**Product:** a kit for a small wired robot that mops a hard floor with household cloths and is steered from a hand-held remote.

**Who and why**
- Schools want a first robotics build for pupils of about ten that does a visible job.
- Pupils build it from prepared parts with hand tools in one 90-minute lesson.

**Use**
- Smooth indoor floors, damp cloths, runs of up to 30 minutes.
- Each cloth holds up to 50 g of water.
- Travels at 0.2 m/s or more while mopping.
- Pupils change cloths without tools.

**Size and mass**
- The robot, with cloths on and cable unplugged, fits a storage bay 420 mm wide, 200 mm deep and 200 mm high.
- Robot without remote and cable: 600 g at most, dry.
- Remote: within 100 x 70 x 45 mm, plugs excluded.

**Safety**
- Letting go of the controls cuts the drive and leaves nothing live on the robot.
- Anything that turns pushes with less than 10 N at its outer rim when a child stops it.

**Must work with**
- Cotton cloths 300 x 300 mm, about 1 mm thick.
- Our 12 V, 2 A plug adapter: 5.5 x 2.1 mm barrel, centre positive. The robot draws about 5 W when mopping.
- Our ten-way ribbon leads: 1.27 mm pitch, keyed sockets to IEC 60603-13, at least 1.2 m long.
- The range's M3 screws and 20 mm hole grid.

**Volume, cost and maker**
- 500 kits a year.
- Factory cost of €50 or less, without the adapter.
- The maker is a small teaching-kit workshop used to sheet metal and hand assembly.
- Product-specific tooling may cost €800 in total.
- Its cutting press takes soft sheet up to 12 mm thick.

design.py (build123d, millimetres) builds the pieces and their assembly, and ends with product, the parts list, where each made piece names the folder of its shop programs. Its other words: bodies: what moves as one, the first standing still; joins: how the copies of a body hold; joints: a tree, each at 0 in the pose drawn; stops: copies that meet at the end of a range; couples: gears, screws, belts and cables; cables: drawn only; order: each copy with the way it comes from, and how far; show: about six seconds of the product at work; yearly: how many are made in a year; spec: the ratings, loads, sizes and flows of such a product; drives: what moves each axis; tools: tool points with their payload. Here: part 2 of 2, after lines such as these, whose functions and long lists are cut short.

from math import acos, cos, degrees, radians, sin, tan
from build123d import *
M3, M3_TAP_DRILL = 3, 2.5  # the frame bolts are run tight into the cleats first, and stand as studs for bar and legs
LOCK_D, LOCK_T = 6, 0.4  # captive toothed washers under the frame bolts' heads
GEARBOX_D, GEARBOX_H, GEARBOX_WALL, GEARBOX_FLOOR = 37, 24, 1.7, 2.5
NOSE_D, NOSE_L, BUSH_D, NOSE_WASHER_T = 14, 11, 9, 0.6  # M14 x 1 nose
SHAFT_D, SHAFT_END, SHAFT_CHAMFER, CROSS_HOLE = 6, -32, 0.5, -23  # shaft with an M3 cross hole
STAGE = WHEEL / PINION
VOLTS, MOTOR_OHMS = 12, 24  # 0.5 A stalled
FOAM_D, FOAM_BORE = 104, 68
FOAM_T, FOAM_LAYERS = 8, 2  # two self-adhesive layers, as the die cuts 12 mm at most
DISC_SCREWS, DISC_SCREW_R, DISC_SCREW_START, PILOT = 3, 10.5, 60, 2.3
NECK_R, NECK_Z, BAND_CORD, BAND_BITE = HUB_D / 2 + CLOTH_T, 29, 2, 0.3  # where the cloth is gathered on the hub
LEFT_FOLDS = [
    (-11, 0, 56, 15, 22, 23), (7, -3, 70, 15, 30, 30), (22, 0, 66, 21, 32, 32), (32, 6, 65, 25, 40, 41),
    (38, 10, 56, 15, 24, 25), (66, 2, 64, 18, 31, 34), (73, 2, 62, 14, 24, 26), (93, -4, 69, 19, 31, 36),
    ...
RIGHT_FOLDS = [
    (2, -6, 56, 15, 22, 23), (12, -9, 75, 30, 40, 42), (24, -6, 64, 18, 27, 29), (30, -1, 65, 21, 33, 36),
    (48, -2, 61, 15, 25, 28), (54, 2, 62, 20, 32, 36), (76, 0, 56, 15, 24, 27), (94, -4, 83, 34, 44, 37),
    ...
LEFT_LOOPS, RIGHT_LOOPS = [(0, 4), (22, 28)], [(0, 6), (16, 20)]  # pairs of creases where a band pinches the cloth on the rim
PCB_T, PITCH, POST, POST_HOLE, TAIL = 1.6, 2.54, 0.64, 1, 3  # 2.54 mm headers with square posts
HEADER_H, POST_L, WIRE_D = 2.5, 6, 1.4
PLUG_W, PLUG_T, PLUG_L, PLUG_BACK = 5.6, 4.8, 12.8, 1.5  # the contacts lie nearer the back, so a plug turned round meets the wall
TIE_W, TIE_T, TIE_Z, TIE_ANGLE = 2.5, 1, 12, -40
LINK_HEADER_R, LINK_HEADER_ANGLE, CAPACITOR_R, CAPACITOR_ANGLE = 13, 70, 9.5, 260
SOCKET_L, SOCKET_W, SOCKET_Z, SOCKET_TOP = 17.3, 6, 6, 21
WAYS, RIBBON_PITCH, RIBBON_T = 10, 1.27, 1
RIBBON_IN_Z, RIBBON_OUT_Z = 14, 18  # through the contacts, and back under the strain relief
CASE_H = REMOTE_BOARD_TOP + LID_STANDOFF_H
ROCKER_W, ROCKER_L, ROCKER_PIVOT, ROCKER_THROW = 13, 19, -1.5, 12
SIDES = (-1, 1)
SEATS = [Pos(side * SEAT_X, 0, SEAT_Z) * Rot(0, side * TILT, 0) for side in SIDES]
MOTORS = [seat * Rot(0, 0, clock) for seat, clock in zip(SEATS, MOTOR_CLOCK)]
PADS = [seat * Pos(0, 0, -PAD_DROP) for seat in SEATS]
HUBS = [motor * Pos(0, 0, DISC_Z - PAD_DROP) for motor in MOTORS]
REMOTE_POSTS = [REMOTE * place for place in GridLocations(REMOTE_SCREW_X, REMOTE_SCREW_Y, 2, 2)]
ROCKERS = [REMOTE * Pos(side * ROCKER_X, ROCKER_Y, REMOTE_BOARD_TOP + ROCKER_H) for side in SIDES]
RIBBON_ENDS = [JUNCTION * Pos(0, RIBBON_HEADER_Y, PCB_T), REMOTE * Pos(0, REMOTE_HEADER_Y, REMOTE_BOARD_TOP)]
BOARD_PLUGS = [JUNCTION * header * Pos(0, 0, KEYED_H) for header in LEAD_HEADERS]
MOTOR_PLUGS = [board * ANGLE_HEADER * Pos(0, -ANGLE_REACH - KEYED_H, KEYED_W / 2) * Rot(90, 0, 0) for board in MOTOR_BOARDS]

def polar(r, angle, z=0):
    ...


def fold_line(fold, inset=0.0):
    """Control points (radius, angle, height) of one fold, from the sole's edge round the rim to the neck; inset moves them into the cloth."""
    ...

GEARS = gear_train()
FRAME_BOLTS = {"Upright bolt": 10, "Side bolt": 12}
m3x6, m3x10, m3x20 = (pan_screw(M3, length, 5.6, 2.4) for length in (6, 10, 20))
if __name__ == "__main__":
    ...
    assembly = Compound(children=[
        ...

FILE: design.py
        *[post * Pos(0, 0, CASE_H) * m3x20 for post in REMOTE_POSTS],  # Remote screw
    ])


# ---------------------------------------------------------------- Cables

def under_tie(angle):
    return [tuple((SEATS[1] * Pos(polar(GEARBOX_D / 2 + WIRE_D / 2 + lift, TIE_ANGLE + angle + turn, TIE_Z + rise))).position)
            for turn, lift, rise in ((-17, 0.8, -6), (0, 0, 0), (12, 1.5, 7))]


# Ways of the motor leads between their plugs, from the junction board to the motor. They are solid 22 AWG
# and keep the shape that they are bent to; the slack of the right pair stays over 10 mm from the turning cloth.
LEFT_RED = [(-17, -12, 160), (-25, -3, 158), (-33, 8, 149), (-43, 15, 144), (-52, 23, 141), (-46, 31, 138), (-36, 30, 137), (-31, 22, 138),
            (-38, 15, 140), (-50, 18, 138), (-68, 25, 136), (-88, 35, 131), (-105, 43, 121), (-117, 40, 110)]
LEFT_BLACK = [(-19, -15, 160), (-28, -5, 156), (-37, 8, 146), (-48, 15, 142), (-56, 25, 137), (-51, 34, 135), (-41, 34, 133), (-35, 26, 133),
              (-41, 19, 134), (-53, 20, 134), (-72, 24, 129), (-92, 33, 124), (-105, 39, 117), (-114, 37, 109)]
RIGHT_RED = [(19, -19, 160), (26, -27, 155), (31, -33, 141), (37, -33, 127), (44, -32, 107), (51, -36, 88), (54, -47, 74), (53, -65, 65), (60, -75, 62),
             (74, -76, 62), (90, -68, 62), (101, -49, 62), (113, -27, 62), *under_tie(3), (141, -13, 88), (150, -16, 99)]
RIGHT_BLACK = [(18, -23, 160), (24, -30, 154), (30, -35, 142), (39, -35, 131), (53, -33, 114), (68, -31, 99), (83, -28, 85), (92, -29, 71), (100, -31, 62),
               (111, -25, 62), *under_tie(-3), (137, -17, 90), (144, -18, 101)]
# The ribbon's middle line from the robot to the remote, and how far it is rolled about that line.
RIBBON_WAY = [(0, 21, 156, 0), (-1, 28, 156, 0), (-4, 35, 146, 5), (-8, 38, 128, 10), (-15, 44, 100, 20), (-25, 58, 74, 35), (-39, 92, 58, 45), (-50, 140, 50, 45),
              (-52, 200, 30, 45), (-55, 287, 11, 60), (-75, 340, 7, 80), (-130, 360, 7, 95), (-178, 332, 7, 105), (-176, 285, 7, 115), (-146, 252, 7, 125),
              (-105, 231, 7, 125), (-58, 214, 7, 125), (-12, 199, 7, 125), (29, 195, 7, 125), (66, 224, 7, 115), (88, 257, 7, 105), (98, 298, 7, 95),
              (135, 338, 7, 90), (200, 340, 7, 90), (252, 290, 7, 90), (266, 200, 7, 100), (262, 100, 7, 130), (257, 30, 10, 165), (256, -12, 23, 180)]


def spot(place, x=0.0, y=0.0, z=0.0):
    return (place * Pos(x, y, z)).position


def heading(place, x=0.0, y=0.0, z=0.0):
    return spot(place, x, y, z) - place.position


def headings(points, first=None, last=None):
    legs = [(b - a).normalized() for a, b in zip(points, points[1:])]
    return [first or legs[0], *[(a + b).normalized() for a, b in zip(legs, legs[1:])], last or legs[-1]]


def cable(d, finish, body, points, ways):
    return {"d": d, "finish": finish, "through": [[body, tuple(p), tuple(w)] for p, w in zip(points, ways)]}


def motor_lead(k, pin, way, finish):
    """pin 1 is the red wire, -1 the black; each end is crimped in its plug."""
    start, end = ([spot(plug, pin * PITCH / 2, 0, PLUG_L + z) for z in (-3.5, 0.5)] for plug in (BOARD_PLUGS[k], MOTOR_PLUGS[k]))
    points = [*start, *map(Vector, way), *end[::-1]]
    ways = headings(points)
    ways[1], ways[-2] = ways[0], ways[-1]
    return cable(WIRE_D, finish, "frame", points, ways)


def ribbon():
    """Ten cores side by side, core 1 to pin 1 at both ends."""
    start, end = (spot(place, 0, SOCKET_W / 2, RIBBON_OUT_Z) for place in RIBBON_ENDS)
    points = [start, *[Vector(p[:3]) for p in RIBBON_WAY], end]
    ways = headings(points, heading(RIBBON_ENDS[0], y=1), heading(RIBBON_ENDS[1], y=-1))
    across = []
    for way, roll in zip(ways, [0, *[p[3] for p in RIBBON_WAY], 180]):
        level = way.cross(Vector(0, 0, 1)).normalized()
        across.append(level * cos(radians(roll)) + level.cross(way) * sin(radians(roll)))
    return [cable(RIBBON_PITCH, "#a9a9a6 plastic", "frame", [p + a * RIBBON_PITCH * (core - (WAYS - 1) / 2) for p, a in zip(points, across)], ways) for core in range(WAYS)]


def band_loop(k, first, second, finish):
    """A rubber band hooked round the hub: down one crease, under the edge of the sole, where it sinks into the sponge, clear of the floor, and up the other."""
    def strand(fold):
        line = [polar(*p) for p in fold_line(fold, -1.8)]
        over, under = Edge.make_bezier(*line[3:]), Edge.make_bezier(*line[:4])
        return [*[over @ (i / 10) for i in range(7, -1, -1)], under @ 0.7, polar(FOAM_D / 2, fold[0], 4)]

    middle, half = (first[0] + second[0]) / 2, (second[0] - first[0]) / 2
    hook = [polar(NECK_R + 2, middle + angle, NECK_Z - 3.5) for angle in (90, 135, 180, 225, 270)]
    way = [*hook[2:], *strand(first), polar(FOAM_D / 2 * cos(radians(half)), middle, 4), *strand(second)[::-1], *hook[:3]]
    points = [spot(PADS[k], *p) for p in way]
    return cable(1.4, finish, f"{NAMES[k]} pad", points, headings(points))


# ---------------------------------------------------------------- Product

NAMES = ("left", "right")
RUNNING_TORQUE, STALL_TORQUE = 0.08, 0.33  # N m at each pad
GEARMOTOR = "centre-shaft DC gear motor 12 V 100 rpm, 0.5 A stalled, 37 mm spur gearbox 45.7:1"
ROCKER_SWITCH = "rocker switch DPDT (on)-off-(on) 6 A, sprung to the middle, board mount"
LATCH_HEADER = "latch header connector 2 x 5, IEC 60603-13, 1 A a pin"
RIBBON_LEAD = "ribbon lead, 10 ways 28 AWG, with keyed IDC sockets"
# Parts of one gearmotor: copies in it, material, finish, grams each.
GEARMOTOR_PARTS = {
    "Gear housing": (1, "PA6", "#c9bd84 plastic", 9), "Motor plate": (1, "PA6", "#c9bd84 plastic", 3), "Gearbox screw": (3, "cold-heading steel C10C", "zinc steel", 0.6),
    "Nose bush": (1, "brass C360", "brass", 4), "Thrust washer": (1, "spring steel", "steel", 0.3), "Shaft clip": (1, "spring steel", "blackened steel", 0.3),
    "Output shaft": (1, "steel C45", "zinc steel", 8.5), "Output gear": (1, "sintered steel", "steel", 2.9), "Gear pin": (1, "steel C45", "steel", 0.5),
    "Third gear": (1, "sintered steel", "steel", 3), "Second gear": (1, "PA6", "white plastic", 0.5), "First gear": (1, "acetal (POM)", "white plastic", 0.6),
    "Motor pinion": (1, "brass C360", "brass", 0.7), "Motor can": (1, "steel DC01", "#7c7d6e paint", 20),
    "Motor screw": (2, "cold-heading steel C10C", "zinc steel", 0.2), "Magnet": (2, "ferrite", "dark grey plastic", 5.4), "Rotor bush": (2, "sintered bronze", "bronze", 0.3),
    "Rotor": (1, "electrical steel M400-50A", "steel", 9), "Winding": (3, "copper", "copper", 2.5), "Commutator": (1, "copper", "copper", 0.4),
    "End cap": (1, "PA6", "#9a9d94 plastic", 2), "Brush": (2, "phosphor bronze", "tin", 0.1)}


def copies(piece, *numbers):
    return [f"{piece}-{n}" for n in numbers]


def of_side(k, piece, count=1):
    return copies(piece, *range(k * count + 1, (k + 1) * count + 1))


def gearmotor(k):
    return [name for piece, (count, *_) in GEARMOTOR_PARTS.items() for name in of_side(k, piece, count)]


def axis_of(k, sense=1):
    return tuple(heading(SEATS[k], z=sense))


pieces = {
    "Crossbar": {"folder": "crossbar", "material": "aluminium 5052-H32", "finish": "black paint"},
    "Motor bracket": {"folder": "motor_bracket", "material": "aluminium 5052-H32", "finish": "#e08a12 paint"},
    "Cleat": {"folder": "cleat", "material": "mild steel S235", "finish": "zinc steel"},
    "Pad hub": {"folder": "pad_hub", "material": "acetal (POM)", "finish": "black plastic"},
    "Pad disc": {"folder": "pad_disc", "material": "ABS", "finish": "black plastic"},
    "Foam facing": {"folder": "foam_facing", "material": "foam", "finish": "dark grey foam"},  # open-cell polyether sponge with a waterproof adhesive
    "Junction board": {"folder": "junction_board", "material": "FR4", "finish": "#4c7a2a plastic"},
    "Motor board": {"folder": "motor_board", "material": "FR4", "finish": "#2c5c30 plastic"},
    "Remote tray": {"folder": "remote_tray", "material": "aluminium 5052-H32", "finish": "black paint"},
    "Remote lid": {"folder": "remote_lid", "material": "aluminium 5052-H32", "finish": "black paint"},
    "Remote board": {"folder": "remote_board", "material": "FR4", "finish": "#4c7a2a plastic"},
    "White cloth": {"bought": "cotton cloth 300 x 300 x 1, off-white", "material": "fabric", "finish": "#d2cdbd fabric", "grams": 25},
    "Blue cloth": {"bought": "cotton cloth 300 x 300 x 1, blue-grey", "material": "fabric", "finish": "#6c7088 fabric", "grams": 25},
    "Rubber band": {"bought": "rubber band 80 x 1.5", "material": "rubber NR", "finish": "#b04a62 rubber", "grams": 0.5},
    **{bolt: {"bought": f"pan head screw M3 x {length} with captive toothed washer, DIN 6900-4", "material": "cold-heading steel C10C", "finish": "zinc steel", "grams": 1,
              "threads": [{"male": True, "d": M3, "pitch": 0.5, "from": [0, 0, 0], "to": [0, 0, LOCK_T - length]}]} for bolt, length in FRAME_BOLTS.items()},
    "Upright nut": {"bought": "ISO4032 M3"}, "Side nut": {"bought": "ISO4032 M3"},
    "Board spacer": {"bought": "STANDOFF M3x5"}, "Board screw": {"bought": "ISO7045 M3x6"},
    "Board rest": {"bought": "push-in nylon board rest 6 x 3, for a 3.4 hole", "material": "PA6", "finish": "white plastic", "grams": 0.1},
    "Lead tie": {"bought": "nylon cable tie 200 x 2.5, tail cut off", "material": "PA6", "finish": "#c9bd84 plastic", "grams": 0.4},
    "Hub screw": {"bought": "ISO7045 M3x10"},  # bought with a nylon locking patch on its thread
    "Disc screw": {"bought": "TAPPING 2.9x9.5"},
    "Tray standoff": {"bought": "STANDOFF M3x6"}, "Remote screw": {"bought": "ISO7045 M3x20"},
    "Lid standoff": {"bought": "self-clinching standoff 4.2 x 14, plain bore 3.2", "material": "free-cutting steel 11SMnPb30", "finish": "zinc steel", "grams": 0.7},
    "Nose nut": {"bought": "ISO4035 M14x1"},  # comes with the motor: that thin nut's sizes, but the nose's fine thread
    "Nose washer": {"bought": "lock washer 14.3 x 22 x 0.6", "material": "spring steel", "finish": "zinc steel", "grams": 1},
    "Pin header": {"bought": "pin header 1 x 2, 2.54 mm, upright, 3 A", "material": "PBT-GF30", "finish": "black plastic", "grams": 0.2},
    "Lead header": {"bought": "polarised friction-lock header 1 x 2, KK 254 type, upright, 3 A", "material": "PA6", "finish": "black plastic", "grams": 0.3},
    "Angle header": {"bought": "polarised friction-lock header 1 x 2, KK 254 type, right-angle, 3 A", "material": "PA6", "finish": "black plastic", "grams": 0.3},
    "Lead plug": {"bought": "polarised crimp plug, 2 ways, KK 254 type, 3 A", "material": "PA6", "finish": "black plastic", "grams": 0.4},
    "Solder bead": {"bought": "lead-free solder Sn99Cu1", "material": "tin", "finish": "tin", "grams": 0.07},
    "Thermal switch": {"bought": "bimetal thermal switch 15 x 6.5 x 3.5, normally closed, opens at 50 deg C +/- 5, 2 A", "material": "PBT-GF30", "finish": "black plastic", "grams": 0.8},
    "Ribbon header": {"bought": LATCH_HEADER, "material": "PBT-GF30", "finish": "black plastic", "grams": 3.6},
    "Latch pin": {"bought": LATCH_HEADER, "material": "stainless steel 304", "finish": "steel", "grams": 0.2},
    "Ribbon socket": {"bought": RIBBON_LEAD, "material": "PBT-GF30", "finish": "black plastic", "grams": 1.6},
    "Ribbon fold": {"bought": RIBBON_LEAD, "material": "PVC", "finish": "#a9a9a6 plastic", "grams": 0.4},
    "Supply jack": {"bought": "DC barrel jack 5.5 x 2.1, 12 V 2.5 A, board mount", "material": "PBT-GF30", "finish": "black plastic", "grams": 1.5},
    "Rocker case": {"bought": ROCKER_SWITCH, "material": "PA6", "finish": "black plastic", "grams": 4},
    "Rocker": {"bought": ROCKER_SWITCH, "material": "PA6", "finish": "red plastic", "grams": 1},
    **{piece: {"bought": GEARMOTOR, "material": material, "finish": finish, "grams": grams} for piece, (_, material, finish, grams) in GEARMOTOR_PARTS.items()},
}
pieces["Gear housing"]["threads"] = [{"male": True, "d": NOSE_D, "pitch": 1, "from": [0, 0, -1], "to": [0, 0, -NOSE_L]}]
pieces["Output shaft"]["threads"] = [{"male": False, "d": 3, "pitch": 0.5, "from": [SHAFT_D / 2, 0, CROSS_HOLE], "to": [-SHAFT_D / 2, 0, CROSS_HOLE]}]

CLOTHS = ("White cloth-1", "Blue cloth-1")
bodies, joints, couples, stops, joins, drives, order = {"frame": []}, [], [], [], [], [], []

for k, side in enumerate(NAMES):
    n = k + 1
    gears = [f"{piece}-{n}" for piece in ("Third gear", "Second gear", "First gear")]
    train = [f"{side} pad", f"{side} gear 3", f"{side} gear 2", f"{side} gear 1", f"{side} rotor"]
    meshing = [f"Output gear-{n}", *gears, f"Motor pinion-{n}"]
    foams = of_side(k, "Foam facing", FOAM_LAYERS)
    bodies[train[0]] = [CLOTHS[k], *foams, *of_side(k, "Disc screw", DISC_SCREWS),
                        *[f"{piece}-{n}" for piece in ("Output shaft", "Output gear", "Shaft clip", "Pad hub", "Pad disc", "Hub screw", "Rubber band")]]
    bodies.update({name: [gear] for name, gear in zip(train[1:], gears)})
    bodies[train[4]] = [f"Rotor-{n}", f"Motor pinion-{n}", f"Commutator-{n}", *of_side(k, "Winding", 3)]
    bodies[f"{side} rocker"] = [f"Rocker-{n}"]
    for name, place in zip(train, [Pos(), *GEARS]):
        joints.append({"name": name, "type": "hinge", "on": "frame", "moves": name, "at": tuple(spot(MOTORS[k] * place)), "axis": axis_of(k)})
    couples += [{"follows": train[i + 1], "drive": train[i], "ratio": -STAGE, "between": [meshing[i + 1], meshing[i]]} for i in range(4)]
    # 11 mN m stalled and 4,600 rpm free at the rotor; 45.7 to 1 at 66% efficiency
    drives.append({"joint": train[0], "by": [f"Motor can-{n}", f"Rotor-{n}"], "rated": RUNNING_TORQUE, "peak": STALL_TORQUE, "speed": 600, "brake": False})
    joints.append({"name": f"{side} rocker", "type": "hinge", "on": "frame", "moves": f"{side} rocker", "at": tuple(spot(ROCKERS[k], z=ROCKER_PIVOT)),
                   "axis": [1, 0, 0], "range": [-ROCKER_THROW, ROCKER_THROW], "holds_by": "hand"})
    stops += [{"joint": f"{side} rocker", "at": way * ROCKER_THROW, "between": [f"Rocker-{n}", f"Rocker case-{n}"]} for way in SIDES]
    joins += [
        *[[foam, above, "glue"] for foam, above in zip(foams, [f"Pad disc-{n}", *foams])], [f"Rubber band-{n}", CLOTHS[k], "tie"],
        [f"Board spacer-{n}", "Crossbar-1", "press"],
        [f"Lead header-{n}", "Junction board-1", "solder"], [f"Pin header-{n}", f"Motor board-{n}", "solder"], [f"Angle header-{n}", f"Motor board-{n}", "solder"],
        *[[tag, f"Motor board-{n}", "solder"] for tag in of_side(k, "Brush", 2)],
        *[[bead, tag, "solder"] for bead, tag in zip(of_side(k, "Solder bead", 2), of_side(k, "Brush", 2))],
        [f"Thermal switch-{n}", f"Motor can-{n}", "glue"], [f"Thermal switch-{n}", f"Pin header-{n}", "solder"],
        [f"Lead plug-{n}", f"Lead header-{n}", "snap"], [f"Lead plug-{n + 2}", f"Angle header-{n}", "snap"],
        [f"Ribbon socket-{n}", f"Ribbon header-{n}", "snap"],  # the ears swing shut over the socket and are opened by hand
        [f"Rocker case-{n}", "Remote board-1", "solder"]]
joins += [["Pin header-3", "Junction board-1", "solder"], ["Ribbon header-1", "Junction board-1", "solder"],
          ["Ribbon header-2", "Remote board-1", "solder"], ["Supply jack-1", "Remote board-1", "solder"], ["Lead tie-1", "Gear housing-2", "tie"],
          *[[f"{half} standoff-{n}", f"Remote {half.lower()}-1", "press"] for half in ("Tray", "Lid") for n in (1, 2, 3, 4)]]


def put(names, way=None, travel=20):
    return {"put": names, "from": way, "travel": travel} if way else {"put": names}


ABOVE, BELOW = (0, 0, 1), (0, 0, -1)
order += [put(["Crossbar-1"]), put(copies("Board spacer", 1, 2), BELOW)]
for k, side in enumerate(NAMES):
    n, outward, inward = k + 1, (SIDES[k], 0, 0), (-SIDES[k], 0, 0)
    order += [
        {"group": f"{side} cleat", "steps": [put([f"Cleat-{n}"]), put(of_side(k, "Upright bolt", 2), BELOW), put(of_side(k, "Side bolt", 2), inward)]},
        put([f"@{side} cleat"], BELOW), put(of_side(k, "Upright nut", 2), ABOVE),
        put([f"Motor bracket-{n}"], outward), put(of_side(k, "Side nut", 2), outward)]  # the leg is pushed up against the bar while its nuts are tightened
order += [
    {"group": "junction", "steps": [put(["Junction board-1"]), put(["Ribbon header-1", *copies("Latch pin", 1, 2)], ABOVE),
                                    put([*copies("Lead header", 1, 2), "Pin header-3"], ABOVE)]},
    put(copies("Board rest", 1, 2), ABOVE), put(["@junction"], ABOVE), put(copies("Board screw", 1, 2), ABOVE)]
for k, side in enumerate(NAMES):
    n, up, down = k + 1, axis_of(k), axis_of(k, -1)
    order += [
        {"group": f"{side} motor board", "steps": [put([f"Motor board-{n}"]), put([f"Angle header-{n}", f"Pin header-{n}"], up)]},
        {"group": f"{side} motor", "steps": [put(gearmotor(k)), put([f"@{side} motor board"], up), put(of_side(k, "Solder bead", 2), up),
                                             put([f"Thermal switch-{n}"], tuple(heading(MOTORS[k] * Rot(0, 0, LINK_HEADER_ANGLE), x=1)))]},
        put([f"@{side} motor"], up, 45), put([f"Nose washer-{n}"], down, 40), put([f"Nose nut-{n}"], down, 40),
        {"group": f"{side} disc", "steps": [put([f"Pad hub-{n}"]), put([f"Pad disc-{n}"], up, 30), put(of_side(k, "Disc screw", DISC_SCREWS), up),
                                            *[put([foam], down) for foam in of_side(k, "Foam facing", FOAM_LAYERS)]]},
        put([f"@{side} disc"], down, 30), put([f"Hub screw-{n}"], tuple(heading(HUBS[k], x=1))),
        {"put": [CLOTHS[k]], "in_place": "tied"}, {"put": [f"Rubber band-{n}"], "in_place": "wound"},
        put([f"Lead plug-{n}"], ABOVE), put([f"Lead plug-{n + 2}"], tuple(heading(MOTOR_PLUGS[k], z=1)))]
order += [
    {"put": ["Lead tie-1"], "in_place": "tied"},
    {"group": "remote circuit", "steps": [put(["Remote board-1"]), put(["Ribbon header-2", *copies("Latch pin", 3, 4)], ABOVE), put(["Supply jack-1"], ABOVE),
                                          put(["Rocker case-1", "Rocker-1"], ABOVE), put(["Rocker case-2", "Rocker-2"], ABOVE)]},
    {"group": "remote lid", "steps": [put(["Remote lid-1"]), put(copies("Lid standoff", 1, 2, 3, 4), ABOVE)]},
    {"group": "remote", "steps": [put(["Remote tray-1"]), put(copies("Tray standoff", 1, 2, 3, 4), BELOW), put(["@remote circuit"], ABOVE),
                                  put(["@remote lid"], ABOVE, 40), put(copies("Remote screw", 1, 2, 3, 4), ABOVE, 25)]},
    put(["@remote"], ABOVE), put(["Ribbon socket-1", "Ribbon fold-1"], ABOVE, 30), put(["Ribbon socket-2", "Ribbon fold-2"], ABOVE, 30)]

product = {
    "name": "Twin-pad cloth mopping robot kit",
    "yearly": 500,
    "pieces": pieces,
    "bodies": bodies,
    "joins": joins,
    "joints": joints,
    "stops": stops,
    "couples": couples,
    "drives": drives,
    "tools": [{"on": CLOTHS[k], "at": tuple(spot(PADS[k])), "payload_kg": 0.05} for k in (0, 1)],  # the water in a damp cloth
    # Supply: one rail, 12 V 2 A from a plug adapter into the remote's jack, through a resettable fuse
    # (holds 0.75 A, trips at 1.5 A) to both rockers. The adapter is bought ready and isn't drawn
    # Left motor, 0.2 A running and 0.5 A stalled: left rocker, ribbon cores 1 + 2 and 3 + 4, junction board J2, red and black lead, motor board, brushes.
    # Right motor, the same: right rocker, ribbon cores 9 + 10 and 7 + 8, junction board J3, red and black lead, motor board, brushes.
    # A core bears 1 A, a lead and its keyed plugs 3 A. Red lies on contact 2 at both ends and on the tag that the motor marks plus,
    # so the remote's wiring alone sets each pad's sense.
    # On each motor board the red side is parted between the link header's two posts, and the thermal switch on the can joins them.
    # Cores 5 and 6 end on the spare header J4, a third channel that this remote leaves unconnected: J4 is dead.
    # Stop: each rocker springs back to off and breaks both poles of its motor, and then nothing on the robot is live.
    # There are no brakes, encoders or sensors.
    "cables": [
        *ribbon(),
        motor_lead(0, 1, LEFT_RED, "#a5281e plastic"), motor_lead(0, -1, LEFT_BLACK, "black plastic"),
        motor_lead(1, 1, RIGHT_RED, "#c8424c plastic"), motor_lead(1, -1, RIGHT_BLACK, "black plastic"),
        *[band_loop(0, LEFT_FOLDS[i], LEFT_FOLDS[j], "#8a7a44 rubber") for i, j in LEFT_LOOPS],
        *[band_loop(1, RIGHT_FOLDS[i], RIGHT_FOLDS[j], "#b04a62 rubber") for i, j in RIGHT_LOOPS]],
    "order": order,
    "show": [
        {"move": {"left rocker": -ROCKER_THROW, "right rocker": -ROCKER_THROW}, "seconds": 0.3},
        {"move": {"left pad": 1080, "right pad": -1080}, "seconds": 2.4, "steady": True},  # mops straight ahead
        {"move": {"right rocker": ROCKER_THROW}, "seconds": 0.3},
        {"move": {"left pad": 1620, "right pad": -540}, "seconds": 1.2, "steady": True},  # turns on the spot
        {"move": {"left rocker": ROCKER_THROW}, "seconds": 0.3},
        {"move": {"left pad": 1080, "right pad": 0}, "seconds": 1.2, "steady": True},  # backs up
        {"move": {"left rocker": 0, "right rocker": 0}, "seconds": 0.3}],
    "spec": {"grams": 565, "volts": VOLTS, "watts": 5, "loads": [{"joint": f"{side} pad", "newton_metres": STALL_TORQUE} for side in NAMES]},
}
